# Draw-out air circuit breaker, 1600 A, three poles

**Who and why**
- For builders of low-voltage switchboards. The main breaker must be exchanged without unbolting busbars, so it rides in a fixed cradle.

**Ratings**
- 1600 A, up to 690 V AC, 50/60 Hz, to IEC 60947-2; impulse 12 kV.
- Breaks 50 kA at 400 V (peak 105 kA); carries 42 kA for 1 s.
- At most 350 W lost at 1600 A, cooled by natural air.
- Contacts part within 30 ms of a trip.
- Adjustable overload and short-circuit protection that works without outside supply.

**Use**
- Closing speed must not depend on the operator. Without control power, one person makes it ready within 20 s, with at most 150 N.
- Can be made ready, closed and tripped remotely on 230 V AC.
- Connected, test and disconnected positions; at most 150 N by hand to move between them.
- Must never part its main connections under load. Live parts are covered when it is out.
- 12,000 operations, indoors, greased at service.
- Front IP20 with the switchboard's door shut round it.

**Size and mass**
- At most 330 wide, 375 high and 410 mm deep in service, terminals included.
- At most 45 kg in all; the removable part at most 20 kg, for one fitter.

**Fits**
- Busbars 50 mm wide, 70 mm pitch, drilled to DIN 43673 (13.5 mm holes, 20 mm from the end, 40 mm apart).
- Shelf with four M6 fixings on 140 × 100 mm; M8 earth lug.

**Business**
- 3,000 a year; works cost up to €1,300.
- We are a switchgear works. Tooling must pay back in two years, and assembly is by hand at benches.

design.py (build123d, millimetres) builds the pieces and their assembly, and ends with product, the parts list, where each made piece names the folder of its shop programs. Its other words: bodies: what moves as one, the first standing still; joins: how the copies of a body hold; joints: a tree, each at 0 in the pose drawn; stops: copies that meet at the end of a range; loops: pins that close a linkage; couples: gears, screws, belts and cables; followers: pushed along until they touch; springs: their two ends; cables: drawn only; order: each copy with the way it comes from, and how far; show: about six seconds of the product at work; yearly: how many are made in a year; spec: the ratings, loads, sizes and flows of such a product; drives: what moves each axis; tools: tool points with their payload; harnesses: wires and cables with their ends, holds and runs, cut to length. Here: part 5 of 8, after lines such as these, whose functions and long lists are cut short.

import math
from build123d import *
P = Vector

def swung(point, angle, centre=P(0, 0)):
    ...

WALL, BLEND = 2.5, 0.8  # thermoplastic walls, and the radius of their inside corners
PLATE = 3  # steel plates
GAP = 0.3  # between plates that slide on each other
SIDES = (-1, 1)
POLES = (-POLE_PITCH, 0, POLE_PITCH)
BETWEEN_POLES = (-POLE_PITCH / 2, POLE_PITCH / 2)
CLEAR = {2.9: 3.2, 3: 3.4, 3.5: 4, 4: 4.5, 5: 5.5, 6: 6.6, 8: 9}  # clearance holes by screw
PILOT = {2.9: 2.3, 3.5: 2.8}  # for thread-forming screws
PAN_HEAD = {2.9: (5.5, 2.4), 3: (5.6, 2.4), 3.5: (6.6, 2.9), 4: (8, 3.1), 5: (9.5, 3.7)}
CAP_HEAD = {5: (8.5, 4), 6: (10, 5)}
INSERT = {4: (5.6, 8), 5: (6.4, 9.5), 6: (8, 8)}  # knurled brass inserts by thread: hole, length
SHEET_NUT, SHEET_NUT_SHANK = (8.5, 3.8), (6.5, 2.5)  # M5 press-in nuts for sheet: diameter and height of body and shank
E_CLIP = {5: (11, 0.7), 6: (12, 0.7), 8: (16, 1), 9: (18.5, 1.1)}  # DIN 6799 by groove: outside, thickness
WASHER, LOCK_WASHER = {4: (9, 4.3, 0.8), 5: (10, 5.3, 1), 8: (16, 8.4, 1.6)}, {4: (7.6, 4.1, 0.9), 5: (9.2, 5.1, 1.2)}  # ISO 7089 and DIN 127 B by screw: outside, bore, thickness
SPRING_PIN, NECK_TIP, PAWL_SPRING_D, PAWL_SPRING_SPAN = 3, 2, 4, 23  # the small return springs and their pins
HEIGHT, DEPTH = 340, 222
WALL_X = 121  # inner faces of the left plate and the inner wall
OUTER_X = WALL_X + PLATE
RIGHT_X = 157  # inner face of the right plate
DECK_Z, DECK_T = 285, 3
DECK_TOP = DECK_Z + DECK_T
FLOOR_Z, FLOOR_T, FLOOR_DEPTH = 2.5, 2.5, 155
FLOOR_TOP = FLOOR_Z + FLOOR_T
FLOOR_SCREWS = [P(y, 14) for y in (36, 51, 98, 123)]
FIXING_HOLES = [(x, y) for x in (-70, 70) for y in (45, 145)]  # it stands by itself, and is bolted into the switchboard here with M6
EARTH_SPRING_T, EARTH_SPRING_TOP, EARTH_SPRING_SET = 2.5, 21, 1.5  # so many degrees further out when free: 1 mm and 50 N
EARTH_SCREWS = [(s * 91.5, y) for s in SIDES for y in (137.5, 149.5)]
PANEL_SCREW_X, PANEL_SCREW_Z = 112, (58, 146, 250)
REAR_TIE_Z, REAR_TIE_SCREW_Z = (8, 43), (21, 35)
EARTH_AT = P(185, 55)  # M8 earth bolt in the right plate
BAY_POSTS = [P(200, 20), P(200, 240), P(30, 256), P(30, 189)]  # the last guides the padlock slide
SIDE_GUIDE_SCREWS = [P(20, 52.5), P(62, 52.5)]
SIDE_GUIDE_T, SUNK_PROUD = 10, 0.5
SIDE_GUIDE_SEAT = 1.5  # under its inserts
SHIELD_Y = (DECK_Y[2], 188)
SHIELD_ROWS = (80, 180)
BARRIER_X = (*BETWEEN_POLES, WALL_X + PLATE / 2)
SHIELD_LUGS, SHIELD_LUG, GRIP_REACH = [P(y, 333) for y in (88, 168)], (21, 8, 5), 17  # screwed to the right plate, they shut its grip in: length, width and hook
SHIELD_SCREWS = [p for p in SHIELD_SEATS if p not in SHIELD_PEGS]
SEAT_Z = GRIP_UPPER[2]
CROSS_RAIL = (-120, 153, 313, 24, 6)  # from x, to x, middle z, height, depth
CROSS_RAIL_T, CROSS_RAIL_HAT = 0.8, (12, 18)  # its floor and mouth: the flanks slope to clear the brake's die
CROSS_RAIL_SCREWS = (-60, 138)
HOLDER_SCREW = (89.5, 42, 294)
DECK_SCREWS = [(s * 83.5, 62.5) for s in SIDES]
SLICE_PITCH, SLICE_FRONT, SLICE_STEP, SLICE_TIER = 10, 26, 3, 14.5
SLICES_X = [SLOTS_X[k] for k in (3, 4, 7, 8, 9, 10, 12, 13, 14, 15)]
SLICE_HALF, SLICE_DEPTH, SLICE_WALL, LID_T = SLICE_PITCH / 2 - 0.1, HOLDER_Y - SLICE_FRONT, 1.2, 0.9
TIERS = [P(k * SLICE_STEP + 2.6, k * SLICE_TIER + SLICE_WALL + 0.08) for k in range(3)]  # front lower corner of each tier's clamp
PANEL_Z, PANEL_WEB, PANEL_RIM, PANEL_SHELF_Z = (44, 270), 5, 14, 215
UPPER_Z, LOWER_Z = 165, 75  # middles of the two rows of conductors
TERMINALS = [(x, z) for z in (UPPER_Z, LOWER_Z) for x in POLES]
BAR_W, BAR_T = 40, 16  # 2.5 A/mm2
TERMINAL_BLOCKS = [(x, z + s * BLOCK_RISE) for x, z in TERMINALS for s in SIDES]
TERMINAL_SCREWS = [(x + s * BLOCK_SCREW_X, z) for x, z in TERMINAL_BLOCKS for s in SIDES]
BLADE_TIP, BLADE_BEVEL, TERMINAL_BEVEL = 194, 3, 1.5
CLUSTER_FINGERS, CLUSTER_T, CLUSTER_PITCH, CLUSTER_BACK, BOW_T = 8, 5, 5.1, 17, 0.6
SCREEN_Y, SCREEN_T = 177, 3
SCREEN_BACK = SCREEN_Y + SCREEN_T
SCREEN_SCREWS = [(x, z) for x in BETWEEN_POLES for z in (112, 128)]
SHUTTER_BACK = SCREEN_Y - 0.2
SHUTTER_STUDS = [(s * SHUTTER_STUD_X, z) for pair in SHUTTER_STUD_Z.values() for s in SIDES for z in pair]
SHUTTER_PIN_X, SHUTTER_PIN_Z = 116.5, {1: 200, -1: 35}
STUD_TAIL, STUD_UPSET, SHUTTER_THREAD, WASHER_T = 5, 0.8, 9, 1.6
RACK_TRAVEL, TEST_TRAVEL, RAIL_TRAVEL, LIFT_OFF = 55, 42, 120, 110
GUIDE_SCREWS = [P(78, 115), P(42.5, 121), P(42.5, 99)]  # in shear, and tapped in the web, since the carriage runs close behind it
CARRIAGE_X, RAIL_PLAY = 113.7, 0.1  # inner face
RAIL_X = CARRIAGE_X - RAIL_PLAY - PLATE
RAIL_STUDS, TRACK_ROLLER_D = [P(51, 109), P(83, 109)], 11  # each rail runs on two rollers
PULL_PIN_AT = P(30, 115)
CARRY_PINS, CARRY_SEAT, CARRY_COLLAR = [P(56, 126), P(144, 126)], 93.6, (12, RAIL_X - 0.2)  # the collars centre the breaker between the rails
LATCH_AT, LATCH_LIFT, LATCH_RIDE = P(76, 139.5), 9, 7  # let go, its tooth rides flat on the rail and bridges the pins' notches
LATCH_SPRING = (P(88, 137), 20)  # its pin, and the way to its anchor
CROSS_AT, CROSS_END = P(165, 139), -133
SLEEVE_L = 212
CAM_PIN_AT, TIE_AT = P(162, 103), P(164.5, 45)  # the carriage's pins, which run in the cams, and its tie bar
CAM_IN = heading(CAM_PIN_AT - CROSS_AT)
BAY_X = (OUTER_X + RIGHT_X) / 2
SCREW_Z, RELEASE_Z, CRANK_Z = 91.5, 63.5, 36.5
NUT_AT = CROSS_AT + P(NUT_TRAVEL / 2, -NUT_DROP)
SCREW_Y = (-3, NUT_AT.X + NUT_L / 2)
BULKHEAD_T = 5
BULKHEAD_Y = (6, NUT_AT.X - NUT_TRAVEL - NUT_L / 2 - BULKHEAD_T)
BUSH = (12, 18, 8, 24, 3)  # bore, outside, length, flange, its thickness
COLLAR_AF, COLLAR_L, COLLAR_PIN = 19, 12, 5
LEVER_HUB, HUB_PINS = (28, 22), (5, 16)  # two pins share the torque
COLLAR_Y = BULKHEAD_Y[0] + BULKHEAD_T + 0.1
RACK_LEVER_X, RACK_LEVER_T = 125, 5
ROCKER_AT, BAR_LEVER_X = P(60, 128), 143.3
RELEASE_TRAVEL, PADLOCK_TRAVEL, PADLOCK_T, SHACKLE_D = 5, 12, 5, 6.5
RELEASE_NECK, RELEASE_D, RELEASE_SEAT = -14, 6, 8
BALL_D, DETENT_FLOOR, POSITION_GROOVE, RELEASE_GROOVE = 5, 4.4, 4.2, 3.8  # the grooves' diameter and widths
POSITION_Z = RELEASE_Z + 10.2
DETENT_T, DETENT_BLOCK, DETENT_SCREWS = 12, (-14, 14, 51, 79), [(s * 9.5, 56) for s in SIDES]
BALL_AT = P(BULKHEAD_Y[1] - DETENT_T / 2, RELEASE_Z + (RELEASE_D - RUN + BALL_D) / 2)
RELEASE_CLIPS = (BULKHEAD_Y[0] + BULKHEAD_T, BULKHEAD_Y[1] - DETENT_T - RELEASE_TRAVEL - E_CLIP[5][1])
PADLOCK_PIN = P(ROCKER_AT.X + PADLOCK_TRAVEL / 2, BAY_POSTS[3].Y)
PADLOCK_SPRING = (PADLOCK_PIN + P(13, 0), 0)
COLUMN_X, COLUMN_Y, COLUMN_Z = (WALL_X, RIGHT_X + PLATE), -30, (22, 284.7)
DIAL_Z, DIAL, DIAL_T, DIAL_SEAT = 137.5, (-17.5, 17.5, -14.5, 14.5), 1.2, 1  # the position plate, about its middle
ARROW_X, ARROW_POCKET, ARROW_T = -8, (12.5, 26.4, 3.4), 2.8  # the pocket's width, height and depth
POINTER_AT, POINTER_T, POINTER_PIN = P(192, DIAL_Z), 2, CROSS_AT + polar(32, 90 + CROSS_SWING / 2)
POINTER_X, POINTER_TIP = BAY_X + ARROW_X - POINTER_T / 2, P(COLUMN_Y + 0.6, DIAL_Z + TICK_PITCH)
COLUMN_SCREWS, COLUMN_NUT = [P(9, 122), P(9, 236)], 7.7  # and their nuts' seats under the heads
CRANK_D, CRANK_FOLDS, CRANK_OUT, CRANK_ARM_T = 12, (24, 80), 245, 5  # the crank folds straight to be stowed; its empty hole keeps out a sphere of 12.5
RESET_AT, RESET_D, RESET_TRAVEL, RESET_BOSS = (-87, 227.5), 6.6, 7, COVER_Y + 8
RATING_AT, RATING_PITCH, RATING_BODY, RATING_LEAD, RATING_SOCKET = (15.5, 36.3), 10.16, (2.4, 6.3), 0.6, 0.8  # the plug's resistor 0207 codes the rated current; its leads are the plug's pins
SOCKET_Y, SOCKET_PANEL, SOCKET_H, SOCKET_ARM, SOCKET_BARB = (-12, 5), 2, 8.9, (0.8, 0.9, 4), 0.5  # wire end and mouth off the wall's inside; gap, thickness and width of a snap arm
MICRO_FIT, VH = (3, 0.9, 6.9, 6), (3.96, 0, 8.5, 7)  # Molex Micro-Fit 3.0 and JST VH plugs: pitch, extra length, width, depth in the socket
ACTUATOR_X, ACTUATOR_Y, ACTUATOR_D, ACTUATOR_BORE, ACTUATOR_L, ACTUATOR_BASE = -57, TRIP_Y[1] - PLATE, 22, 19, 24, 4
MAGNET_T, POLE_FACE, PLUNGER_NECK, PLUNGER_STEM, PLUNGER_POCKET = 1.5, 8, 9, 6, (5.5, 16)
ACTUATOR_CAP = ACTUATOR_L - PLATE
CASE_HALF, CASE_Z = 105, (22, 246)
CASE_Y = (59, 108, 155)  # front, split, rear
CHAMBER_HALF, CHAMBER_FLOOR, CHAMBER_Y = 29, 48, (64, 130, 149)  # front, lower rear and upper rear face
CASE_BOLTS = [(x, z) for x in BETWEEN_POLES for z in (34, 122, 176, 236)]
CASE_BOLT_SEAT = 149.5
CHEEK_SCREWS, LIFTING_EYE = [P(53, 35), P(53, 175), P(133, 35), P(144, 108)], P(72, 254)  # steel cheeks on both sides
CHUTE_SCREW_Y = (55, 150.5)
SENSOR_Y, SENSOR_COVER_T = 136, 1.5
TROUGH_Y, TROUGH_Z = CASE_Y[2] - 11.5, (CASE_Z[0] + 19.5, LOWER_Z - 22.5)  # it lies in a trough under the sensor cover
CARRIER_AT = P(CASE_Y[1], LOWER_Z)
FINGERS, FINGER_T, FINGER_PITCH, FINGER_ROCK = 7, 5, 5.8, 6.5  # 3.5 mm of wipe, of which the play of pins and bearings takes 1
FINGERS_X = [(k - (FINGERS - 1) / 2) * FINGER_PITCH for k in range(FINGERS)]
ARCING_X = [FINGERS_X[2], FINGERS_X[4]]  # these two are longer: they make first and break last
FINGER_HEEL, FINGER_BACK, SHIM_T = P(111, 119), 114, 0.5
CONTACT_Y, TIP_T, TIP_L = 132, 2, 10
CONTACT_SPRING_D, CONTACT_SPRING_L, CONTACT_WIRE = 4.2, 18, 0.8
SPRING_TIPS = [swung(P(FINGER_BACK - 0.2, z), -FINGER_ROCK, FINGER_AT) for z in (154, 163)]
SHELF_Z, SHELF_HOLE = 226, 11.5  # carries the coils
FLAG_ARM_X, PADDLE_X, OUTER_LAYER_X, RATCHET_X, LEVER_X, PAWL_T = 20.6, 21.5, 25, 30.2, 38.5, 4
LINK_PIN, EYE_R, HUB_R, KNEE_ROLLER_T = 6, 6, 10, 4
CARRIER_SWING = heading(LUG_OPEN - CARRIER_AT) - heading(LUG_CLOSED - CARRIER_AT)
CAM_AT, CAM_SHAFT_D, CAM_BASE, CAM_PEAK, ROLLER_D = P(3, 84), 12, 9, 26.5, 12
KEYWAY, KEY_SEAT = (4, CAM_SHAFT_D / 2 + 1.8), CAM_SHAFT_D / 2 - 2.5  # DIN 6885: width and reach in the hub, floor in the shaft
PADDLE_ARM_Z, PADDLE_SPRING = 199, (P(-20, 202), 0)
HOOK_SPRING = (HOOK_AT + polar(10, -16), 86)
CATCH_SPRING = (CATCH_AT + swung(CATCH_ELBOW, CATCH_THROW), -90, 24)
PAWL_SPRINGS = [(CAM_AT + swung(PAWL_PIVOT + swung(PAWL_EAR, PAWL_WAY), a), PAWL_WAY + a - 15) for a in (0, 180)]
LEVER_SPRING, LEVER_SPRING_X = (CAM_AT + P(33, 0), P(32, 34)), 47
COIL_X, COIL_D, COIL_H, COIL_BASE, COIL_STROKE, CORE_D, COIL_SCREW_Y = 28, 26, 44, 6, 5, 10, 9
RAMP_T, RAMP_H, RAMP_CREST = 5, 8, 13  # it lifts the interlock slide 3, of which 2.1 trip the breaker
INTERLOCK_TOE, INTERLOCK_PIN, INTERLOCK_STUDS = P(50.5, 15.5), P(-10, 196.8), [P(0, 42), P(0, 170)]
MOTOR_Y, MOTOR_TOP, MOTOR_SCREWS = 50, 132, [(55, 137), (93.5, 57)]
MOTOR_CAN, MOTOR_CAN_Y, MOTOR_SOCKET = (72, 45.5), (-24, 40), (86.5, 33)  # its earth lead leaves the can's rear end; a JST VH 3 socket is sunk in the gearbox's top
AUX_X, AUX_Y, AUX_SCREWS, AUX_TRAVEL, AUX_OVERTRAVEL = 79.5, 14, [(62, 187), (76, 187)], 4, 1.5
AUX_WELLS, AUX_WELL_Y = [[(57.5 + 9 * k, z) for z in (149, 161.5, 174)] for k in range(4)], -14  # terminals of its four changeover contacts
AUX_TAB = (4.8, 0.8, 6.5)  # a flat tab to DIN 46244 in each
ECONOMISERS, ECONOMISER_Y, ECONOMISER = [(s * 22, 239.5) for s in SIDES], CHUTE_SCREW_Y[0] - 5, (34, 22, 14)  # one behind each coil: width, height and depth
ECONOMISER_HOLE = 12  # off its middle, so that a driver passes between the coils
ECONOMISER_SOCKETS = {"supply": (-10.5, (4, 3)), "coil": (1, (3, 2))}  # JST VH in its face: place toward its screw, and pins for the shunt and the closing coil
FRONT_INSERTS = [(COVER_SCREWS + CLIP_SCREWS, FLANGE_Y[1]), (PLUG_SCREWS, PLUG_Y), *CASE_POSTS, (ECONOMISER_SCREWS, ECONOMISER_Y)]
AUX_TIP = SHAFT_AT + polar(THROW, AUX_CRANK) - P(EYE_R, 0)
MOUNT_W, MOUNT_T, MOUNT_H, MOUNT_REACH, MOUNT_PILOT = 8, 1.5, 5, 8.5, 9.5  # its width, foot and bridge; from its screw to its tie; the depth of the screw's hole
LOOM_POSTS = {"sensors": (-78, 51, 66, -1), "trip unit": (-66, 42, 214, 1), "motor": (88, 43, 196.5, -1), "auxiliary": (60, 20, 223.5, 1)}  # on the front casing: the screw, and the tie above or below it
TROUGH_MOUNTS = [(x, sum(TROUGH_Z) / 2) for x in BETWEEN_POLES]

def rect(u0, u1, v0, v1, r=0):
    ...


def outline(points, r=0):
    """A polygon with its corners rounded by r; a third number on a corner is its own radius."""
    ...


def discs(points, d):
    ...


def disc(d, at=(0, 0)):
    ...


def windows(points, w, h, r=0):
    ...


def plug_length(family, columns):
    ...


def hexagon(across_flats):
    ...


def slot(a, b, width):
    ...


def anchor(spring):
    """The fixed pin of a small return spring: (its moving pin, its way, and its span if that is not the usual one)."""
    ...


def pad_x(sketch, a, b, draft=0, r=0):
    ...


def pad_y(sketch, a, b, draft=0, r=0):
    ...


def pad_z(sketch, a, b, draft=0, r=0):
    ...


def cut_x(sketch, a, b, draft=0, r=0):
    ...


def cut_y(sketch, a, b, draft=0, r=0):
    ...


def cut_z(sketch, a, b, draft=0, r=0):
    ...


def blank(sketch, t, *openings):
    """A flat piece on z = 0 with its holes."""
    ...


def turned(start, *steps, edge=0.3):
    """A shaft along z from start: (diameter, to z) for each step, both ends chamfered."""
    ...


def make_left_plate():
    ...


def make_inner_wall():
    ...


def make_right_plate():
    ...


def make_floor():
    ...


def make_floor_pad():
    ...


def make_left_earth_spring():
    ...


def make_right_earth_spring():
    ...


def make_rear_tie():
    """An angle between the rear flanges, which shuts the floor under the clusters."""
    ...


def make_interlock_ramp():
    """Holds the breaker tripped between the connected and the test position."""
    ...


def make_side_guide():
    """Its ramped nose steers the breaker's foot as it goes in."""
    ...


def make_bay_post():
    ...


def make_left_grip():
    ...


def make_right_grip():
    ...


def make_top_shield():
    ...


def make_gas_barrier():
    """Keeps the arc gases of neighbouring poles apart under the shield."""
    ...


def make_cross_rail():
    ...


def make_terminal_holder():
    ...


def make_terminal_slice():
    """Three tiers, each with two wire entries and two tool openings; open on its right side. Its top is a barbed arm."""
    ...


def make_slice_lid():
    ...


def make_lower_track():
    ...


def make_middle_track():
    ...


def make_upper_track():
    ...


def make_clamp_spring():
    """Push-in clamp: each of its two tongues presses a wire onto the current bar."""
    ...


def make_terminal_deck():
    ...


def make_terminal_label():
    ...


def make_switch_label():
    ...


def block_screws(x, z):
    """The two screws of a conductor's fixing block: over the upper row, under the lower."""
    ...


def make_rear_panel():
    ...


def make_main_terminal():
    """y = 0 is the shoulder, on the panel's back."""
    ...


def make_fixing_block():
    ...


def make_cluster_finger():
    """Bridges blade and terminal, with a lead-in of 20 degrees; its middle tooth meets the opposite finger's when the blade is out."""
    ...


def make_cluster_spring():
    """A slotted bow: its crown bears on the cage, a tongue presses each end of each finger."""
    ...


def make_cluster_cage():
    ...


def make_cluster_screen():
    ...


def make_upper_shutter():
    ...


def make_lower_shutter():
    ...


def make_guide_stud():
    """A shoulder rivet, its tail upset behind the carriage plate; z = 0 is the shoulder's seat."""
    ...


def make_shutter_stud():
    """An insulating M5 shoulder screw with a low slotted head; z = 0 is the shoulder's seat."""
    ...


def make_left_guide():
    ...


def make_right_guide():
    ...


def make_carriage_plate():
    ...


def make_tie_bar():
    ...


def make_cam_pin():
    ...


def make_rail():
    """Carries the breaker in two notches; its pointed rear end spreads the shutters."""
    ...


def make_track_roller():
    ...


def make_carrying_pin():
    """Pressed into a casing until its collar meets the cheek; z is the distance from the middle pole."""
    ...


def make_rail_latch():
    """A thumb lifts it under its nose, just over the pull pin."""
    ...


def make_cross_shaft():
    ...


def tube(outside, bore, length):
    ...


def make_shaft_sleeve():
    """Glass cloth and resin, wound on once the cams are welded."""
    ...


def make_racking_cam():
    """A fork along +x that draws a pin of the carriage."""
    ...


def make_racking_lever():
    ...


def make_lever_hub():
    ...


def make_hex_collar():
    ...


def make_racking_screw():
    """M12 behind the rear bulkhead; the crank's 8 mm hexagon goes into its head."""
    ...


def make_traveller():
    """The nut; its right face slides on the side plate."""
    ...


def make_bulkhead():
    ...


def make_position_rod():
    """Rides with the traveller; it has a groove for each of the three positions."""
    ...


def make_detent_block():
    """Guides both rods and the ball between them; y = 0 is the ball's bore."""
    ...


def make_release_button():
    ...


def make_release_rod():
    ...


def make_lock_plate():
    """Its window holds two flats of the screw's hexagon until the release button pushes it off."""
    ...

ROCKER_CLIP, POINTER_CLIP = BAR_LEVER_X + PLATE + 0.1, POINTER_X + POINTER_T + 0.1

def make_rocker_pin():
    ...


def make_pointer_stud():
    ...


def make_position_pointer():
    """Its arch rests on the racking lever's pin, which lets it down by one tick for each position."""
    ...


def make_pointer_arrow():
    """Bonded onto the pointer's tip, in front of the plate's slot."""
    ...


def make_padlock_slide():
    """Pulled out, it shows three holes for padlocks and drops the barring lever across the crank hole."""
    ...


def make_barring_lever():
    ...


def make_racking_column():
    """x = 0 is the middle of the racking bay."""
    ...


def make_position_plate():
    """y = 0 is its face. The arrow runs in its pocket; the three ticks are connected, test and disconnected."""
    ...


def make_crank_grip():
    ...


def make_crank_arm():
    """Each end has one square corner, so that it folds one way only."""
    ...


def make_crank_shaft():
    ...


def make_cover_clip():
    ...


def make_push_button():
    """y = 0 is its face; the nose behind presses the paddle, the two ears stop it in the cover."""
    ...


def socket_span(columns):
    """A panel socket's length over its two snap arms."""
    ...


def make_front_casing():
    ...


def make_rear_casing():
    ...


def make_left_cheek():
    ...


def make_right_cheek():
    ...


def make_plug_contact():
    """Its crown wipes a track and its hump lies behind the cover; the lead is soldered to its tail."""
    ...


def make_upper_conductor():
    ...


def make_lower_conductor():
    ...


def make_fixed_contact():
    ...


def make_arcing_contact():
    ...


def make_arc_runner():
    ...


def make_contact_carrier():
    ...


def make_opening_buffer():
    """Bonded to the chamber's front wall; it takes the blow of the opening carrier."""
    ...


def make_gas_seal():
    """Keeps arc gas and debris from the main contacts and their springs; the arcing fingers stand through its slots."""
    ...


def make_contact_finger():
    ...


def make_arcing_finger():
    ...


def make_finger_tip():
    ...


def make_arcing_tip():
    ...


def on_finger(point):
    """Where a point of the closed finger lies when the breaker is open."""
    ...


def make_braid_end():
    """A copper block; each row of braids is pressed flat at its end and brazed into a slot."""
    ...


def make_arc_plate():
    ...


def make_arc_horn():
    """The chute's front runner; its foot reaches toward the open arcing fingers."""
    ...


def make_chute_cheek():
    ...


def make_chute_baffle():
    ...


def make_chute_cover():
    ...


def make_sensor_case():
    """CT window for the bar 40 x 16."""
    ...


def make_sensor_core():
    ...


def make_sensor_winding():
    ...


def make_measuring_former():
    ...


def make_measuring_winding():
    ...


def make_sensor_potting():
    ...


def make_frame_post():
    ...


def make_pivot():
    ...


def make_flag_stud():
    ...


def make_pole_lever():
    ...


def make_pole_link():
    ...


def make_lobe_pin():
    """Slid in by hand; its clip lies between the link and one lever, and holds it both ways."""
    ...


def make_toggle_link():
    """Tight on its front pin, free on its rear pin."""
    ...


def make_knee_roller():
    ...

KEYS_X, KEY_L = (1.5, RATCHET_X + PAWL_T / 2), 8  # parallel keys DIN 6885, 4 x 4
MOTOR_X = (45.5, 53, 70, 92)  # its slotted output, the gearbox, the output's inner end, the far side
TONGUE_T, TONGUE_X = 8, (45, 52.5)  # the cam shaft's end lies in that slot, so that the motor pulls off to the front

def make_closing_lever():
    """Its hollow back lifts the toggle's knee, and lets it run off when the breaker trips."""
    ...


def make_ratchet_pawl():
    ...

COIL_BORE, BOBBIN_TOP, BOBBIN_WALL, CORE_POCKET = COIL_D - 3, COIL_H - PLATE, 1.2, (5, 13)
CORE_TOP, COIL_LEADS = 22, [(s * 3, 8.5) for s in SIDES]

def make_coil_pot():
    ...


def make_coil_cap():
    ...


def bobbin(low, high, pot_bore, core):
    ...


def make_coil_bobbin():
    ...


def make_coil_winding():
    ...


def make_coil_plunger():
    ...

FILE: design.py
def make_actuator_bobbin():
    with BuildPart() as part:
        bobbin(ACTUATOR_BASE, ACTUATOR_CAP, ACTUATOR_BORE, CORE_D)
    return part.part


def make_actuator_winding():
    return tube(ACTUATOR_BORE - 1, CORE_D + 2 * BOBBIN_WALL, ACTUATOR_CAP - ACTUATOR_BASE - 2 * BOBBIN_WALL)


def make_actuator_magnet():
    with BuildPart() as part:
        blank(disc(CORE_D), MAGNET_T)
    return part.part


# ================================================================ bought units and standard parts
def vh_socket(at, pins):
    """The mouth of a JST VH socket, its row along y."""
    return windows([at], VH[2] + 0.2, plug_length(VH, pins) + 0.2)


def make_charging_motor():
    _, near, end, far = MOTOR_X
    with BuildPart() as part:
        pad_x(rect(-26, MOTOR_Y, 62.5, MOTOR_TOP, 10), near, far)
        pad_y(disc(37, MOTOR_CAN), *MOTOR_CAN_Y)
        for (x, z), root in zip(MOTOR_SCREWS, ((58, 120), (84, 74))):
            pad_y(slot((x, z), root, 9.5), MOTOR_Y - 4, MOTOR_Y)
        cut_y(discs(MOTOR_SCREWS, CLEAR[5]), MOTOR_Y - 4, MOTOR_Y)
        cut_x(disc(20.1, CAM_AT), near, end + 0.1)
        cut_z(vh_socket(MOTOR_SOCKET, 3), MOTOR_TOP, MOTOR_TOP - VH[3])
    return part.part


def make_motor_output():
    with BuildPart() as part:
        blank(disc(20), MOTOR_X[2] - MOTOR_X[0])
        cut_z(windows([(0, 0)], 20, TONGUE_T + 0.2), 0, MOTOR_X[1] - MOTOR_X[0])
    return part.part


def make_auxiliary_switch():
    wells = [well for contact in AUX_WELLS for well in contact]
    with BuildPart() as part:
        pad_y(rect(52, 90, 142, 181, 1.5), -18, AUX_Y)
        pad_y(rect(52, 90, 175, 193, 1.5), AUX_Y - PLATE, AUX_Y)
        cut_y(windows(wells, 7.4, 8), -18, AUX_WELL_Y)
        pad_y(windows(wells, *AUX_TAB[:2]), AUX_WELL_Y, AUX_WELL_Y - AUX_TAB[2])
        cut_y(discs(AUX_SCREWS, CLEAR[4]), AUX_Y - PLATE, AUX_Y)
        cut_y(windows([(AUX_X, AUX_TIP.Y)], 13.2, 8.2), AUX_Y, AUX_TIP.X - 20 - AUX_OVERTRAVEL)
    return part.part


def make_auxiliary_plunger():
    with BuildPart() as part:
        blank(windows([(0, 0)], 13, 8), 20)
    return part.part


def make_rating_resistor():
    (d, length), half, reach = RATING_BODY, RATING_PITCH / 2, 7.5
    with BuildPart() as part:
        with BuildLine() as wire:
            FilletPolyline((-half, reach), (-half, 0), (half, 0), (half, reach), radius=1)
        sweep(Plane.XZ.offset(-reach) * disc(RATING_LEAD, (-half, 0)), wire.wire())
        pad_x(disc(d), -length / 2, length / 2)
    return part.part


def coil_economiser(n):
    width, height, depth = ECONOMISER
    with BuildPart() as part:
        blank(windows([(0, 0)], width, height, 2), depth, disc(CLEAR[4], (ECONOMISER_HOLE, 0)))
        for u, pins in ECONOMISER_SOCKETS.values():
            cut_z(vh_socket((u, 0), pins[n - 1]), depth, depth - VH[3])
    return part.part


def panel_socket(columns):
    """Takes a Micro-Fit plug of two rows. z = 0 is the wall's inside, which its flange bears on; its two arms snap behind the wall."""
    (tail, mouth), (_, t, width), inner = SOCKET_Y, SOCKET_ARM, plug_length(MICRO_FIT, columns)
    half, outer = inner / 2 + 1, socket_span(columns) / 2
    arm = [(half, tail), (outer, tail), (outer, SOCKET_PANEL), (outer + SOCKET_BARB, SOCKET_PANEL), (outer - 0.3, mouth - 0.5), (outer - t, mouth - 0.5), (outer - t, tail + 2), (half, tail + 2)]
    with BuildPart() as part:
        pad_z(windows([(0, 0)], 2 * half, SOCKET_H), tail, mouth)
        pad_z(windows([(0, 0)], 2 * half, SOCKET_H + 3), -1.2, 0)
        for s in SIDES:
            pad_y(outline([(s * x, z) for x, z in arm]), -width / 2, width / 2)
        cut_z(windows([(0, 0)], inner + 0.2, MICRO_FIT[2] + 0.2), mouth, mouth - MICRO_FIT[3])
    return part.part


def make_tie_mount():
    """z = 0 is its seat, with the screw on the axis; the loom lies along y on its bridge."""
    with BuildPart() as part:
        blank(slot((0, 0), (0, MOUNT_REACH), MOUNT_W), MOUNT_T, disc(CLEAR[2.9]))
        pad_z(windows([(0, MOUNT_REACH)], 5, 7, 0.8), MOUNT_T, MOUNT_H)
        cut_x(rect(MOUNT_REACH - 1.7, MOUNT_REACH + 1.7, MOUNT_T, MOUNT_H - MOUNT_T), -MOUNT_W / 2, MOUNT_W / 2)
    return part.part


def dowel(d, length):
    with BuildPart() as part:
        turned(0, (d, length), edge=d / 10)
    return part.part


def make_detent_ball():
    with BuildPart() as part:
        Sphere(BALL_D / 2)
    return part.part


def spring_pin(d, length):
    """A grooved pin with a neck for a spring's loop (DIN 1469 C); z = 0 is the neck."""
    with BuildPart() as part:
        turned(NECK_TIP - length, (d, -d / 6), (0.6 * d, d / 6), (d, NECK_TIP))
    return part.part


def coil_spring(outside, wire, length):
    """The room that its coils take up."""
    return tube(outside, outside - 2 * wire, length)


def pan_screw(d, length):
    head, height = PAN_HEAD[d]
    tip = (0.1 * d, 0.8 * d) if d in PILOT else (0.38 * d, 0.12 * d)
    with BuildPart() as part:
        revolve(Plane.XZ * outline([(0, -length), (tip[0], -length), (d / 2, tip[1] - length), (d / 2, 0), (head / 2, 0), (head / 2, height, 0.55 * height), (0, height)]), Axis.Z)
        cut_z(windows([(0, 0)], 0.5 * head, 0.22 * d) + windows([(0, 0)], 0.22 * d, 0.5 * head), height, 0.4 * height)
    return part.part


def cap_screw(d, length):
    head, key = CAP_HEAD[d]
    with BuildPart() as part:
        turned(-length, (d, 0), (head, d), edge=0.5)
        cut_z(hexagon(key), d, 0.45 * d)
    return part.part


def sunk_screw(d, length):
    with BuildPart() as part:
        revolve(Plane.XZ * outline([(0, -length), (0.4 * d, -length), (d / 2, 0.1 * d - length), (d / 2, -0.62 * d), (1.12 * d, 0), (0, 0)]), Axis.Z)
        cut_z(hexagon(d - 2), 0, -0.44 * d)
    return part.part


def make_earth_bolt():
    with BuildPart() as part:
        turned(-16, (8, 1), edge=0.6)
        pad_z(hexagon(13), 0, 5.3)
    return part.part


def nut(d, across_flats, height):
    with BuildPart() as part:
        blank(hexagon(across_flats), height, disc(d))
    return part.part


def make_terminal_screw():
    with BuildPart() as part:
        revolve(Plane.XZ * outline([(0, -16), (2.4, -16), (3, -15.4), (3, 0), (5.25, 0), (5.25, 3.3, 2.8), (0, 3.3)]), Axis.Z)
        cut_z(hexagon(4), 3.3, 1.2)
    return part.part


def make_lock_washer(size):
    outside, bore, t = LOCK_WASHER[size]
    with BuildPart() as part:
        blank(disc(outside), t, disc(bore), rect(0, outside, -0.3, 0.3))
    return part.part


def insert(d):
    hole, length = INSERT[d]
    return tube(hole + 0.08, d, length)


def make_sheet_nut():
    """z = 0 is the sheet's back, which its body is drawn against."""
    (body, height), (shank, length) = SHEET_NUT, SHEET_NUT_SHANK
    with BuildPart() as part:
        turned(-length, (shank + 0.08, 0), (body, height), edge=0.2)
        cut_z(disc(5), -length, height)
    return part.part


def e_clip(groove):
    outside, t = E_CLIP[groove]
    with BuildPart() as part:
        blank(disc(outside), t, disc(groove), rect(0, outside, -0.42 * groove, 0.42 * groove))
    return part.part


def make_bush():
    bore, outside, length, flange, t = BUSH
    with BuildPart() as part:
        turned(-t, (flange, 0), (outside, length - t))
        cut_z(disc(bore), -t, length - t)
    return part.part


def make_key():
    with BuildPart() as part:
        pad_x(slot((0, 2 - KEY_L / 2), (0, KEY_L / 2 - 2), 4), KEY_SEAT, KEY_SEAT + KEYWAY[0])
    return part.part


# ================================================================ places
DATUM = Location()


def across(x, at=P(0, 0), angle=0):
    """For flat links and their pins: the piece's z runs along +x, its x lies at angle in side view."""
    return Plane((x, at.X, at.Y), (0, 1, 0), (1, 0, 0)).location * Rot(Z=angle)


def outward(side, x, at):
    """The piece's z points left (side -1) or right (1)."""
    return Plane((x, at.X, at.Y), (0, 1, 0), (side, 0, 0)).location


def layer(side, inner, t=PLATE):
    """The left face of a plate whose inner face is so far from the middle."""
    return inner if side > 0 else -inner - t


def forward(x, y, z):
    return Plane((x, y, z), (1, 0, 0), (0, -1, 0)).location


def rearward(x, y, z):
    return Plane((x, y, z), (1, 0, 0), (0, 1, 0)).location


def on_land(x, tip):
    """The place of a contact tip on its open finger."""
    face = on_finger(tip + P(TIP_T, 0))
    return Pos(x, face.X, face.Y) * Rot(X=FINGER_TILT + 90)


def spring_ends(a, b, pin):
    """A tension spring's coils lie between the two pins that it hooks on."""
    return a + (b - a).normalized() * pin / 2, b - (b - a).normalized() * pin / 2


def hooked(spring):
    return spring_ends(spring[0], anchor(spring), SPRING_PIN)


def spanning(x, a, b):
    return Plane((x, a.X, a.Y), (1, 0, 0), (0, (b - a).X, (b - a).Y)).location


LATCH_SPRING_X, PADLOCK_SPRING_X, INNER_SPRING_X, PADDLE_SPRING_X, PROP_SPRING_X, PAWL_SPRING_X, SHUTTER_SPRING_Y = 107.6, 150, 9, 19.3, 21.7, 36.3, 181.8
# Return springs: x of the plane, pin and way, the body that it pulls, the body of its anchor
RETURN_SPRINGS = [(PADLOCK_SPRING_X, PADLOCK_SPRING, "padlock slide", "cradle"), (-PADDLE_SPRING_X, PADDLE_SPRING, "trip shaft", "breaker"), (PADDLE_SPRING_X, PADDLE_SPRING, "closing paddle", "breaker"),
                  (PAWL_SPRING_X, PAWL_SPRINGS[0], "holding pawl", "breaker"), (PAWL_SPRING_X, PAWL_SPRINGS[1], "driving pawl", "charging lever")]
LATCH_SPRINGS = [(-LATCH_SPRING_X, LATCH_SPRING, "left latch", "carriage"), (LATCH_SPRING_X, LATCH_SPRING, "right latch", "carriage"),
                 (INNER_SPRING_X, HOOK_SPRING, "trip lever", "breaker"), (-INNER_SPRING_X, CATCH_SPRING, "opening pawl", "breaker")]
SHUTTER_SPRING = spring_ends(*(P(SHUTTER_SPRING_Y, SHUTTER_PIN_Z[s]) for s in SIDES), SPRING_PIN)
PUMP_SPRING = spring_ends(*LEVER_SPRING, 4)
CARRIERS = [Pos(x, CARRIER_AT.X, CARRIER_AT.Y) * Rot(X=CARRIER_SWING) for x in POLES]
ALL_FINGERS = [(n * FINGERS + k + 1, n + 1, x + u) for n, x in enumerate(POLES) for k, u in enumerate(FINGERS_X)]  # number, pole, x
ARCING_FINGERS = [(k, n, x) for k, n, x in ALL_FINGERS if FINGERS_X[(k - 1) % FINGERS] in ARCING_X]
MAIN_FINGERS = [place for place in ALL_FINGERS if place not in ARCING_FINGERS]
CONTACT_SPRINGS = [(*place, *(swung(p, CARRIER_SWING, CARRIER_AT) for p in (tip - P(CONTACT_SPRING_L, 0), tip))) for place in ALL_FINGERS for tip in SPRING_TIPS]
COIL_SPRING = (SHELF_Z + CORE_TOP - CORE_POCKET[1], SHELF_Z + CORE_TOP + COIL_STROKE)
ACTUATOR = forward(ACTUATOR_X, ACTUATOR_Y, RESET_AT[1])

TIE_MOUNTS = [forward(x, seat, z) * Rot(Z=90 - 90 * way) for x, seat, z, way in LOOM_POSTS.values()] + [rearward(x, TROUGH_Y, z) * Rot(Z=90) for x, z in TROUGH_MOUNTS]
ACTUATOR_SPRING = [P(ACTUATOR_Y - POLE_FACE - depth, RESET_AT[1]) for depth in (PLUNGER_POCKET[1], 0)]
FINGER_TILT = CARRIER_SWING - FINGER_ROCK
PANEL_BACK, LOCK_WASHER_X = DEPTH + PANEL_WEB, OUTER_X + WASHER[5][2]
CLUSTER_ROWS = [Pos(x, SCREEN_BACK, z) * Rot(Y=a) for x, z in TERMINALS for a in (0, 180)]
RAMP_AT = P(INTERLOCK_TOE.X - TEST_TRAVEL / 2, FLOOR_TOP)

if __name__ == "__main__":
    m4x10, m4x12, m5x8, m5x12, tapping_small, tapping_large = pan_screw(4, 10), pan_screw(4, 12), pan_screw(5, 8), pan_screw(5, 12), pan_screw(2.9, 9.5), pan_screw(3.5, 9.5)
    m3x8, m4x16, m5x16, m6x16, m6x12, m6x16_sunk = pan_screw(3, 8), pan_screw(4, 16), pan_screw(5, 16), make_terminal_screw(), sunk_screw(6, 12), sunk_screw(6, 16)
    holder_screw, case_bolt, m5x10, m5x10_sunk, sheet_nut, m6_insert = pan_screw(3.5, 32), cap_screw(5, 55), pan_screw(5, 10), sunk_screw(5, 10), make_sheet_nut(), insert(6)
    m4_washer, m5_washer, lock_washer = tube(*WASHER[4]), tube(*WASHER[5]), make_lock_washer(5)
    neck_3x8, neck_3x10, neck_3x12 = (spring_pin(SPRING_PIN, length) for length in (8, 10, 12))
    pin_3x8, pin_4x8, pin_4x18, pin_6x8, pin_6x26, pin_8x10, pin_8x20, finger_pin = (
        dowel(*size) for size in ((3, 8), (4, 8), (4, 18), (6, 8), (6, 26), (8, 10), (8, 20), (6, 55)))
    clip_5, clip_6, clip_8, clip_9 = (e_clip(groove) for groove in E_CLIP)
    side_guide, bay_post, gas_barrier, terminal_slice, main_terminal = make_side_guide(), make_bay_post(), make_gas_barrier(), make_terminal_slice(), make_main_terminal()
    fixing_block, cluster_finger, cluster_spring, guide_stud = make_fixing_block(), make_cluster_finger(), make_cluster_spring(), make_guide_stud()
    carriage_plate, rail, rail_latch, racking_cam, hex_collar, bulkhead = make_carriage_plate(), make_rail(), make_rail_latch(), make_racking_cam(), make_hex_collar(), make_bulkhead()
    slice_lid, lower_track, middle_track, upper_track, clamp_spring = make_slice_lid(), make_lower_track(), make_middle_track(), make_upper_track(), make_clamp_spring()
    plug_contact, shutter_stud, gas_seal, measuring_former, measuring_winding = make_plug_contact(), make_shutter_stud(), make_gas_seal(), make_measuring_former(), make_measuring_winding()
    m5_nut, small_washer, shim, m4_insert, m5_insert = nut(5, 8, 4.7), tube(11, 6.4, WASHER_T), tube(12, LINK_PIN + 0.05, SHIM_T), insert(4), insert(5)
    track_roller, cluster_cage, sensor_potting, lobe_pin = make_track_roller(), make_cluster_cage(), make_sensor_potting(), make_lobe_pin()
    bush, key, cover_clip, push_button, tie_mount = make_bush(), make_key(), make_cover_clip(), make_push_button(), make_tie_mount()
    upper_conductor, lower_conductor, fixed_contact, arc_runner = make_upper_conductor(), make_lower_conductor(), make_fixed_contact(), make_arc_runner()
    contact_carrier, contact_finger, finger_tip, braid_end = make_contact_carrier(), make_contact_finger(), make_finger_tip(), make_braid_end()
    arcing_contact, arcing_finger, arcing_tip, arc_horn = make_arcing_contact(), make_arcing_finger(), make_arcing_tip(), make_arc_horn()
    arc_plate, chute_cheek, chute_baffle, chute_cover = make_arc_plate(), make_chute_cheek(), make_chute_baffle(), make_chute_cover()
    sensor_case, sensor_core, sensor_winding, opening_buffer = make_sensor_case(), make_sensor_core(), make_sensor_winding(), make_opening_buffer()
    frame_post, pivot, flag_stud, pole_lever, pole_link = make_frame_post(), make_pivot(), make_flag_stud(), make_pole_lever(), make_pole_link()
    toggle_link, knee_roller, closing_lever, ratchet_pawl = make_toggle_link(), make_knee_roller(), make_closing_lever(), make_ratchet_pawl()
    coil_pot, coil_cap, coil_bobbin, coil_winding, coil_plunger = make_coil_pot(), make_coil_cap(), make_coil_bobbin(), make_coil_winding(), make_coil_plunger()
    return_spring, contact_spring = coil_spring(PAWL_SPRING_D, 0.4, PAWL_SPRING_SPAN - SPRING_PIN), coil_spring(CONTACT_SPRING_D, CONTACT_WIRE, CONTACT_SPRING_L)
    shutter_spring, plunger_spring = coil_spring(5, 0.7, (SHUTTER_SPRING[1] - SHUTTER_SPRING[0]).length), coil_spring(4.5, 0.4, COIL_SPRING[1] - COIL_SPRING[0])

    assembly = Compound(children=[
        across(-OUTER_X) * make_left_plate(),  # Left plate-1
        across(WALL_X) * make_inner_wall(),  # Inner wall-1
        across(RIGHT_X) * make_right_plate(),  # Right plate-1
        Pos(0, 0, FLOOR_Z) * make_floor(),  # Floor-1
        *[Pos(x, y, 0) * make_floor_pad() for x, y in FIXING_HOLES],  # Floor pad
        DATUM * make_left_earth_spring(),  # Left earth spring-1
        DATUM * make_right_earth_spring(),  # Right earth spring-1
        *[Pos(x, y, FLOOR_TOP + EARTH_SPRING_T) * lock_washer for x, y in EARTH_SCREWS],  # Earth lock washer
        *[Pos(x, y, FLOOR_TOP + EARTH_SPRING_T + LOCK_WASHER[5][2]) * m5x8 for x, y in EARTH_SCREWS],  # Earth screw
        across(-OUTER_LAYER_X - GAP - RAMP_T, RAMP_AT) * make_interlock_ramp(),  # Interlock ramp-1
        *[outward(-s, s * (WALL_X - FLOOR_T), p) * sheet_nut for s in SIDES for p in FLOOR_SCREWS],  # Floor nut
        *[forward(s * PANEL_SCREW_X, DEPTH - PLATE, z) * sheet_nut for s in SIDES for z in PANEL_SCREW_Z + REAR_TIE_SCREW_Z],  # Flange nut
        *[outward(s, s * OUTER_X, p) * m5_washer for s in SIDES for p in FLOOR_SCREWS],  # Floor washer
        *[outward(s, s * LOCK_WASHER_X, p) * lock_washer for s in SIDES for p in FLOOR_SCREWS],  # Floor lock washer
        *[outward(s, s * (LOCK_WASHER_X + LOCK_WASHER[5][2]), p) * m5x12 for s in SIDES for p in FLOOR_SCREWS],  # Floor screw
        Pos(0, DEPTH, 0) * make_rear_tie(),  # Rear tie-1
        *[rearward(s * PANEL_SCREW_X, DEPTH + PLATE, z) * m5x10 for s in SIDES for z in REAR_TIE_SCREW_Z],  # Rear tie screw
        *[outward(-s, s * WALL_X, SIDE_GUIDE_SCREWS[0]) * side_guide for s in SIDES],  # Side guide
        *[outward(-s, s * (WALL_X - SIDE_GUIDE_SEAT), p) * m6_insert for s in SIDES for p in SIDE_GUIDE_SCREWS],  # Side guide insert
        *[outward(s, s * (OUTER_X + SUNK_PROUD), p) * m6x12 for s in SIDES for p in SIDE_GUIDE_SCREWS],  # Side guide screw
        *[across(OUTER_X, p) * bay_post for p in BAY_POSTS],  # Bay post
        *[outward(s, x, p) * m5x12 for s, x in zip(SIDES, COLUMN_X) for p in BAY_POSTS],  # Bay screw
        across(RIGHT_X + PLATE, EARTH_AT) * tube(*WASHER[8]),  # Earth washer-1
        across(RIGHT_X + PLATE + WASHER[8][2], EARTH_AT) * make_earth_bolt(),  # Earth bolt-1
        outward(-1, RIGHT_X, EARTH_AT) * nut(8, 13, 6.8),  # Earth nut-1
        Pos(-WALL_X, 0, 0) * make_left_grip(),  # Left grip-1
        Pos(RIGHT_X, 0, 0) * make_right_grip(),  # Right grip-1

        DATUM * make_top_shield(),  # Top shield-1
        *[Pos(x, SHIELD_ROWS[0], SEAT_Z) * gas_barrier for x in BARRIER_X],  # Gas barrier
        *[Pos(x, y, SEAT_Z + WALL) * tapping_large for x, y in SHIELD_SCREWS],  # Shield screw
        *[across(RIGHT_X + PLATE, p) * pan_screw(3.5, 13) for p in SHIELD_LUGS],  # Shield side screw
        Pos(0, SHIELD_Y[0], CROSS_RAIL[2]) * make_cross_rail(),  # Cross rail-1
        *[forward(x, SHIELD_Y[0] - CROSS_RAIL_T, CROSS_RAIL[2]) * m4_washer for x in CROSS_RAIL_SCREWS],  # Cross rail washer
        *[forward(x, SHIELD_Y[0] - CROSS_RAIL_T - WASHER[4][2], CROSS_RAIL[2]) * tapping_large for x in CROSS_RAIL_SCREWS],  # Cross rail screw
        DATUM * make_terminal_holder(),  # Terminal holder-1
        *[forward(s * HOLDER_SCREW[0], *HOLDER_SCREW[1:]) * m4_washer for s in SIDES],  # Holder washer
        *[forward(s * HOLDER_SCREW[0], *HOLDER_SCREW[1:]) * Pos(0, 0, WASHER[4][2]) * holder_screw for s in SIDES],  # Holder screw
        *[Pos(x, SLICE_FRONT, DECK_TOP) * terminal_slice for x in SLICES_X],  # Terminal slice
        *[across(x + SLICE_HALF - LID_T, P(SLICE_FRONT, DECK_TOP)) * slice_lid for x in SLICES_X],  # Slice lid
        *[Pos(x, SLICE_FRONT, DECK_TOP) * lower_track for x in SLICES_X],  # Lower track
        *[Pos(x, SLICE_FRONT, DECK_TOP) * middle_track for x in SLICES_X],  # Middle track
        *[Pos(x, SLICE_FRONT, DECK_TOP) * upper_track for x in SLICES_X],  # Upper track
        *[Pos(x, SLICE_FRONT + tier.X, DECK_TOP + tier.Y) * clamp_spring for x in SLICES_X for tier in TIERS],  # Clamp spring
        DATUM * make_terminal_deck(),  # Terminal deck-1
        *[Pos(x, y, DECK_Z) * Rot(X=180) * tapping_small for x, y in DECK_SCREWS],  # Deck screw
        Pos(0, 12.5, DECK_TOP) * make_terminal_label(),  # Terminal label-1
        Pos(134, 9, DECK_TOP) * make_switch_label(),  # Switch label-1

        DATUM * make_rear_panel(),  # Rear panel-1
        *[rearward(x, SCREEN_BACK, z) * m4_insert for x, z in SCREEN_SCREWS],  # Screen insert
        *[rearward(s * PANEL_SCREW_X, PANEL_BACK, z) * m5x12 for s in SIDES for z in PANEL_SCREW_Z],  # Panel screw
        *[Pos(x, PANEL_BACK, z) * main_terminal for x, z in TERMINALS],  # Main terminal
        *[rearward(x, PANEL_BACK, z) * fixing_block for x, z in TERMINAL_BLOCKS],  # Fixing block
        *[forward(x, DEPTH, z) * small_washer for x, z in TERMINAL_SCREWS],  # Terminal washer
        *[forward(x, DEPTH - WASHER_T, z) * m6x16 for x, z in TERMINAL_SCREWS],  # Terminal screw
        *[row * across((k - (CLUSTER_FINGERS - 1) / 2) * CLUSTER_PITCH - CLUSTER_T / 2) * cluster_finger for row in CLUSTER_ROWS for k in range(CLUSTER_FINGERS)],  # Cluster finger
        *[row * cluster_spring for row in CLUSTER_ROWS],  # Cluster spring
        *[Pos(x, SCREEN_BACK, z) * cluster_cage for x, z in TERMINALS],  # Cluster cage
        forward(0, SCREEN_BACK, 0) * make_cluster_screen(),  # Cluster screen-1
        *[forward(x, SCREEN_Y, z) * m4x12 for x, z in SCREEN_SCREWS],  # Screen screw
        forward(0, SHUTTER_BACK, 0) * make_upper_shutter(),  # Upper shutter-1
        forward(0, SHUTTER_BACK, 0) * make_lower_shutter(),  # Lower shutter-1
        *[forward(x, SCREEN_Y, z) * shutter_stud for x, z in SHUTTER_STUDS],  # Shutter stud
        *[rearward(x, SCREEN_BACK, z) * m5_nut for x, z in SHUTTER_STUDS],  # Shutter nut
        *[rearward(s * SHUTTER_PIN_X, SHUTTER_SPRING_Y, z) * neck_3x10 for z in SHUTTER_PIN_Z.values() for s in SIDES],  # Shutter pin
        *[spanning(s * SHUTTER_PIN_X, *SHUTTER_SPRING) * shutter_spring for s in SIDES],  # Shutter spring

        Pos(-WALL_X, 0, 0) * make_left_guide(),  # Left guide-1
        Pos(WALL_X, 0, 0) * make_right_guide(),  # Right guide-1
        *[outward(s, s * OUTER_X, p) * m5_washer for s in SIDES for p in GUIDE_SCREWS],  # Guide washer
        *[outward(s, s * LOCK_WASHER_X, p) * lock_washer for s in SIDES for p in GUIDE_SCREWS],  # Guide lock washer
        *[outward(s, s * (LOCK_WASHER_X + LOCK_WASHER[5][2]), p) * m5x8 for s in SIDES for p in GUIDE_SCREWS],  # Guide screw
        *[across(layer(s, CARRIAGE_X)) * carriage_plate for s in SIDES],  # Carriage plate
        across(0, TIE_AT) * make_tie_bar(),  # Tie bar-1
        *[outward(s, s * (CARRIAGE_X + PLATE), TIE_AT) * m5x12 for s in SIDES],  # Tie screw
        *[outward(s, s * CARRIAGE_X, CAM_PIN_AT) * make_cam_pin() for s in SIDES],  # Cam pin
        *[across(layer(s, RAIL_X)) * rail for s in SIDES],  # Rail
        *[outward(-s, s * (RAIL_X + PLATE), PULL_PIN_AT) * pin_8x10 for s in SIDES],  # Pull pin
        *[across(layer(s, RAIL_X), LATCH_AT) * rail_latch for s in SIDES],  # Rail latch
        *[outward(-s, s * CARRIAGE_X, p) * guide_stud for s in SIDES for p in (*RAIL_STUDS, LATCH_AT)],  # Guide stud
        *[across(layer(s, RAIL_X), p) * track_roller for s in SIDES for p in RAIL_STUDS],  # Track roller
        *[outward(-s, s * LATCH_SPRING_X, LATCH_SPRING[0]) * neck_3x8 for s in SIDES],  # Latch pin
        *[outward(-s, s * LATCH_SPRING_X, anchor(LATCH_SPRING)) * neck_3x12 for s in SIDES],  # Latch anchor

        across(0, CROSS_AT) * make_cross_shaft(),  # Cross shaft-1
        across(-SLEEVE_L / 2, CROSS_AT) * make_shaft_sleeve(),  # Shaft sleeve-1
        *[across(layer(s, WALL_X - 0.5 - PLATE), CROSS_AT, CAM_IN) * racking_cam for s in SIDES],  # Racking cam
        across(RACK_LEVER_X, CROSS_AT) * make_racking_lever(),  # Racking lever-1
        across(RACK_LEVER_X + RACK_LEVER_T, CROSS_AT) * make_lever_hub(),  # Lever hub-1
        *[Pos(RACK_LEVER_X + RACK_LEVER_T + x, CROSS_AT.X, CROSS_AT.Y - LEVER_HUB[0] / 2) * dowel(5, LEVER_HUB[0]) for x in HUB_PINS],  # Hub pin
        across(RACK_LEVER_X, POINTER_PIN) * dowel(4, 12),  # Pointer pin-1
        *[forward(BAY_X, y + BULKHEAD_T, 0) * bulkhead for y in BULKHEAD_Y],  # Bulkhead
        *[rearward(BAY_X, y, SCREW_Z) * bush for y in BULKHEAD_Y],  # Bush
        rearward(BAY_X, 0, SCREW_Z) * Rot(Z=90) * make_racking_screw(),  # Racking screw-1
        rearward(BAY_X, COLLAR_Y, SCREW_Z) * Rot(Z=90) * hex_collar,  # Hex collar-1
        across(BAY_X - 9, P(COLLAR_Y + COLLAR_PIN, SCREW_Z)) * pin_4x18,  # Collar pin-1
        rearward(BAY_X, SCREW_Y[1], SCREW_Z) * tube(18, 6.4, 1.6),  # Stop washer-1
        rearward(BAY_X, SCREW_Y[1] + 1.6, SCREW_Z) * cap_screw(6, 12),  # Stop screw-1
        Pos(BAY_X, NUT_AT.X, SCREW_Z) * make_traveller(),  # Traveller-1
        across(RACK_LEVER_X, NUT_AT) * pin_8x20,  # Traveller pin-1
        rearward(BAY_X, 0, POSITION_Z) * make_position_rod(),  # Position rod-1
        Pos(BAY_X, BALL_AT.X, 0) * make_detent_block(),  # Detent block-1
        across(BAY_X, BALL_AT) * make_detent_ball(),  # Detent ball-1
        *[rearward(BAY_X + x, BULKHEAD_Y[1] + BULKHEAD_T, z) * m4x12 for x, z in DETENT_SCREWS],  # Detent screw
        rearward(BAY_X, 0, RELEASE_Z) * make_release_button(),  # Release button-1
        rearward(BAY_X, 0, RELEASE_Z) * make_release_rod(),  # Release rod-1
        forward(BAY_X, COLLAR_Y + COLLAR_L, RELEASE_Z) * make_lock_plate(),  # Lock plate-1
        *[rearward(BAY_X, y, RELEASE_Z) * clip_5 for y in RELEASE_CLIPS],  # Release clip
        rearward(BAY_X, RELEASE_NECK, RELEASE_Z) * coil_spring(8.5, 0.7, BULKHEAD_Y[0] - RELEASE_NECK),  # Release spring-1
        across(0, ROCKER_AT) * make_rocker_pin(),  # Rocker pin-1
        across(ROCKER_CLIP, ROCKER_AT, -90) * clip_8,  # Rocker clip-1
        across(0, POINTER_AT) * make_pointer_stud(),  # Pointer stud-1
        across(POINTER_X, POINTER_AT) * make_position_pointer(),  # Position pointer-1
        across(POINTER_CLIP, POINTER_AT, 180) * clip_6,  # Pointer clip-1
        forward(BAY_X + ARROW_X, POINTER_TIP.X + POINTER_T, POINTER_TIP.Y) * make_pointer_arrow(),  # Pointer arrow-1
        across(BAY_X - PADLOCK_T / 2, P(0, PADLOCK_PIN.Y)) * make_padlock_slide(),  # Padlock slide-1
        across(BAR_LEVER_X, ROCKER_AT) * make_barring_lever(),  # Barring lever-1
        outward(-1, BAR_LEVER_X + PLATE, PADLOCK_PIN) * pin_4x8,  # Barring pin-1
        across(PADLOCK_SPRING_X, PADLOCK_SPRING[0]) * spring_pin(3, 14),  # Barring spring pin-1
        outward(-1, PADLOCK_SPRING_X, anchor(PADLOCK_SPRING)) * neck_3x12,  # Barring anchor-1
        Pos(BAY_X, 0, 0) * make_racking_column(),  # Racking column-1
        Pos(BAY_X, COLUMN_Y + DIAL_SEAT - DIAL_T, DIAL_Z) * make_position_plate(),  # Position plate-1
        *[across(COLUMN_X[1], p) * m4x12 for p in COLUMN_SCREWS],  # Column screw
        *[outward(-1, COLUMN_X[1] - COLUMN_NUT, p) * nut(4, 7, 3.2) for p in COLUMN_SCREWS],  # Column nut
        rearward(BAY_X, 0, CRANK_Z) * make_crank_grip(),  # Crank grip-1
        across(BAY_X - CRANK_ARM_T / 2, P(CRANK_FOLDS[0], CRANK_Z)) * make_crank_arm(),  # Crank arm-1
        rearward(BAY_X, 0, CRANK_Z) * make_crank_shaft(),  # Crank shaft-1
        *[across(BAY_X - 5, P(y, CRANK_Z)) * dowel(4, 10) for y in CRANK_FOLDS],  # Crank pin

        DATUM * make_front_casing(),  # Front casing-1
        DATUM * make_rear_casing(),  # Rear casing-1
        *[rearward(x, CASE_BOLT_SEAT, z) * case_bolt for x, z in CASE_BOLTS],  # Casing bolt
        *[forward(x, CASE_Y[1], z) * m5_insert for x, z in CASE_BOLTS],  # Casing insert
        *[rearward(x, seat, z) * m4_insert for places, seat in FRONT_INSERTS for x, z in places],  # Front insert
        *[Pos(x, y, CASE_Z[1] - INSERT[4][1] - 0.1) * m4_insert for y in CHUTE_SCREW_Y for x in POLES],  # Chute insert
        *[forward(x, CASE_Y[2], LOWER_Z) * m4_insert for x in BETWEEN_POLES],  # Rear insert
        *[rearward(x, MOTOR_Y, z) * m5_insert for x, z in MOTOR_SCREWS],  # Motor insert
        *[outward(-s, s * (CASE_HALF - GAP), p) * m5_insert for p in CHEEK_SCREWS for s in SIDES],  # Cheek insert
        *[outward(s, 0, p) * make_carrying_pin() for p in CARRY_PINS for s in SIDES],  # Carrying pin
        across(-CASE_HALF - PLATE) * make_left_cheek(),  # Left cheek-1
        across(CASE_HALF) * make_right_cheek(),  # Right cheek-1
        *[outward(s, s * (CASE_HALF + PLATE + SUNK_PROUD), p) * m5x10_sunk for s in SIDES for p in CHEEK_SCREWS],  # Cheek screw
        *[Pos(x, BLADE_TIP, UPPER_Z) * upper_conductor for x in POLES],  # Upper conductor
        *[Pos(x, BLADE_TIP, LOWER_Z) * lower_conductor for x in POLES],  # Lower conductor
        *[forward(x, CHAMBER_Y[2 if z == UPPER_Z else 1], block_screws(x, z)[0][1]) * fixing_block for x, z in TERMINALS],  # Fixing block
        *[rearward(x, CASE_Y[2] if t[1] == UPPER_Z else SENSOR_Y, z) * m6x16_sunk for t in TERMINALS for x, z in block_screws(*t)],  # Conductor screw
        *[forward(x, CONTACT_Y + TIP_T, UPPER_Z - BAR_T / 2) * fixed_contact for x in POLES],  # Fixed contact
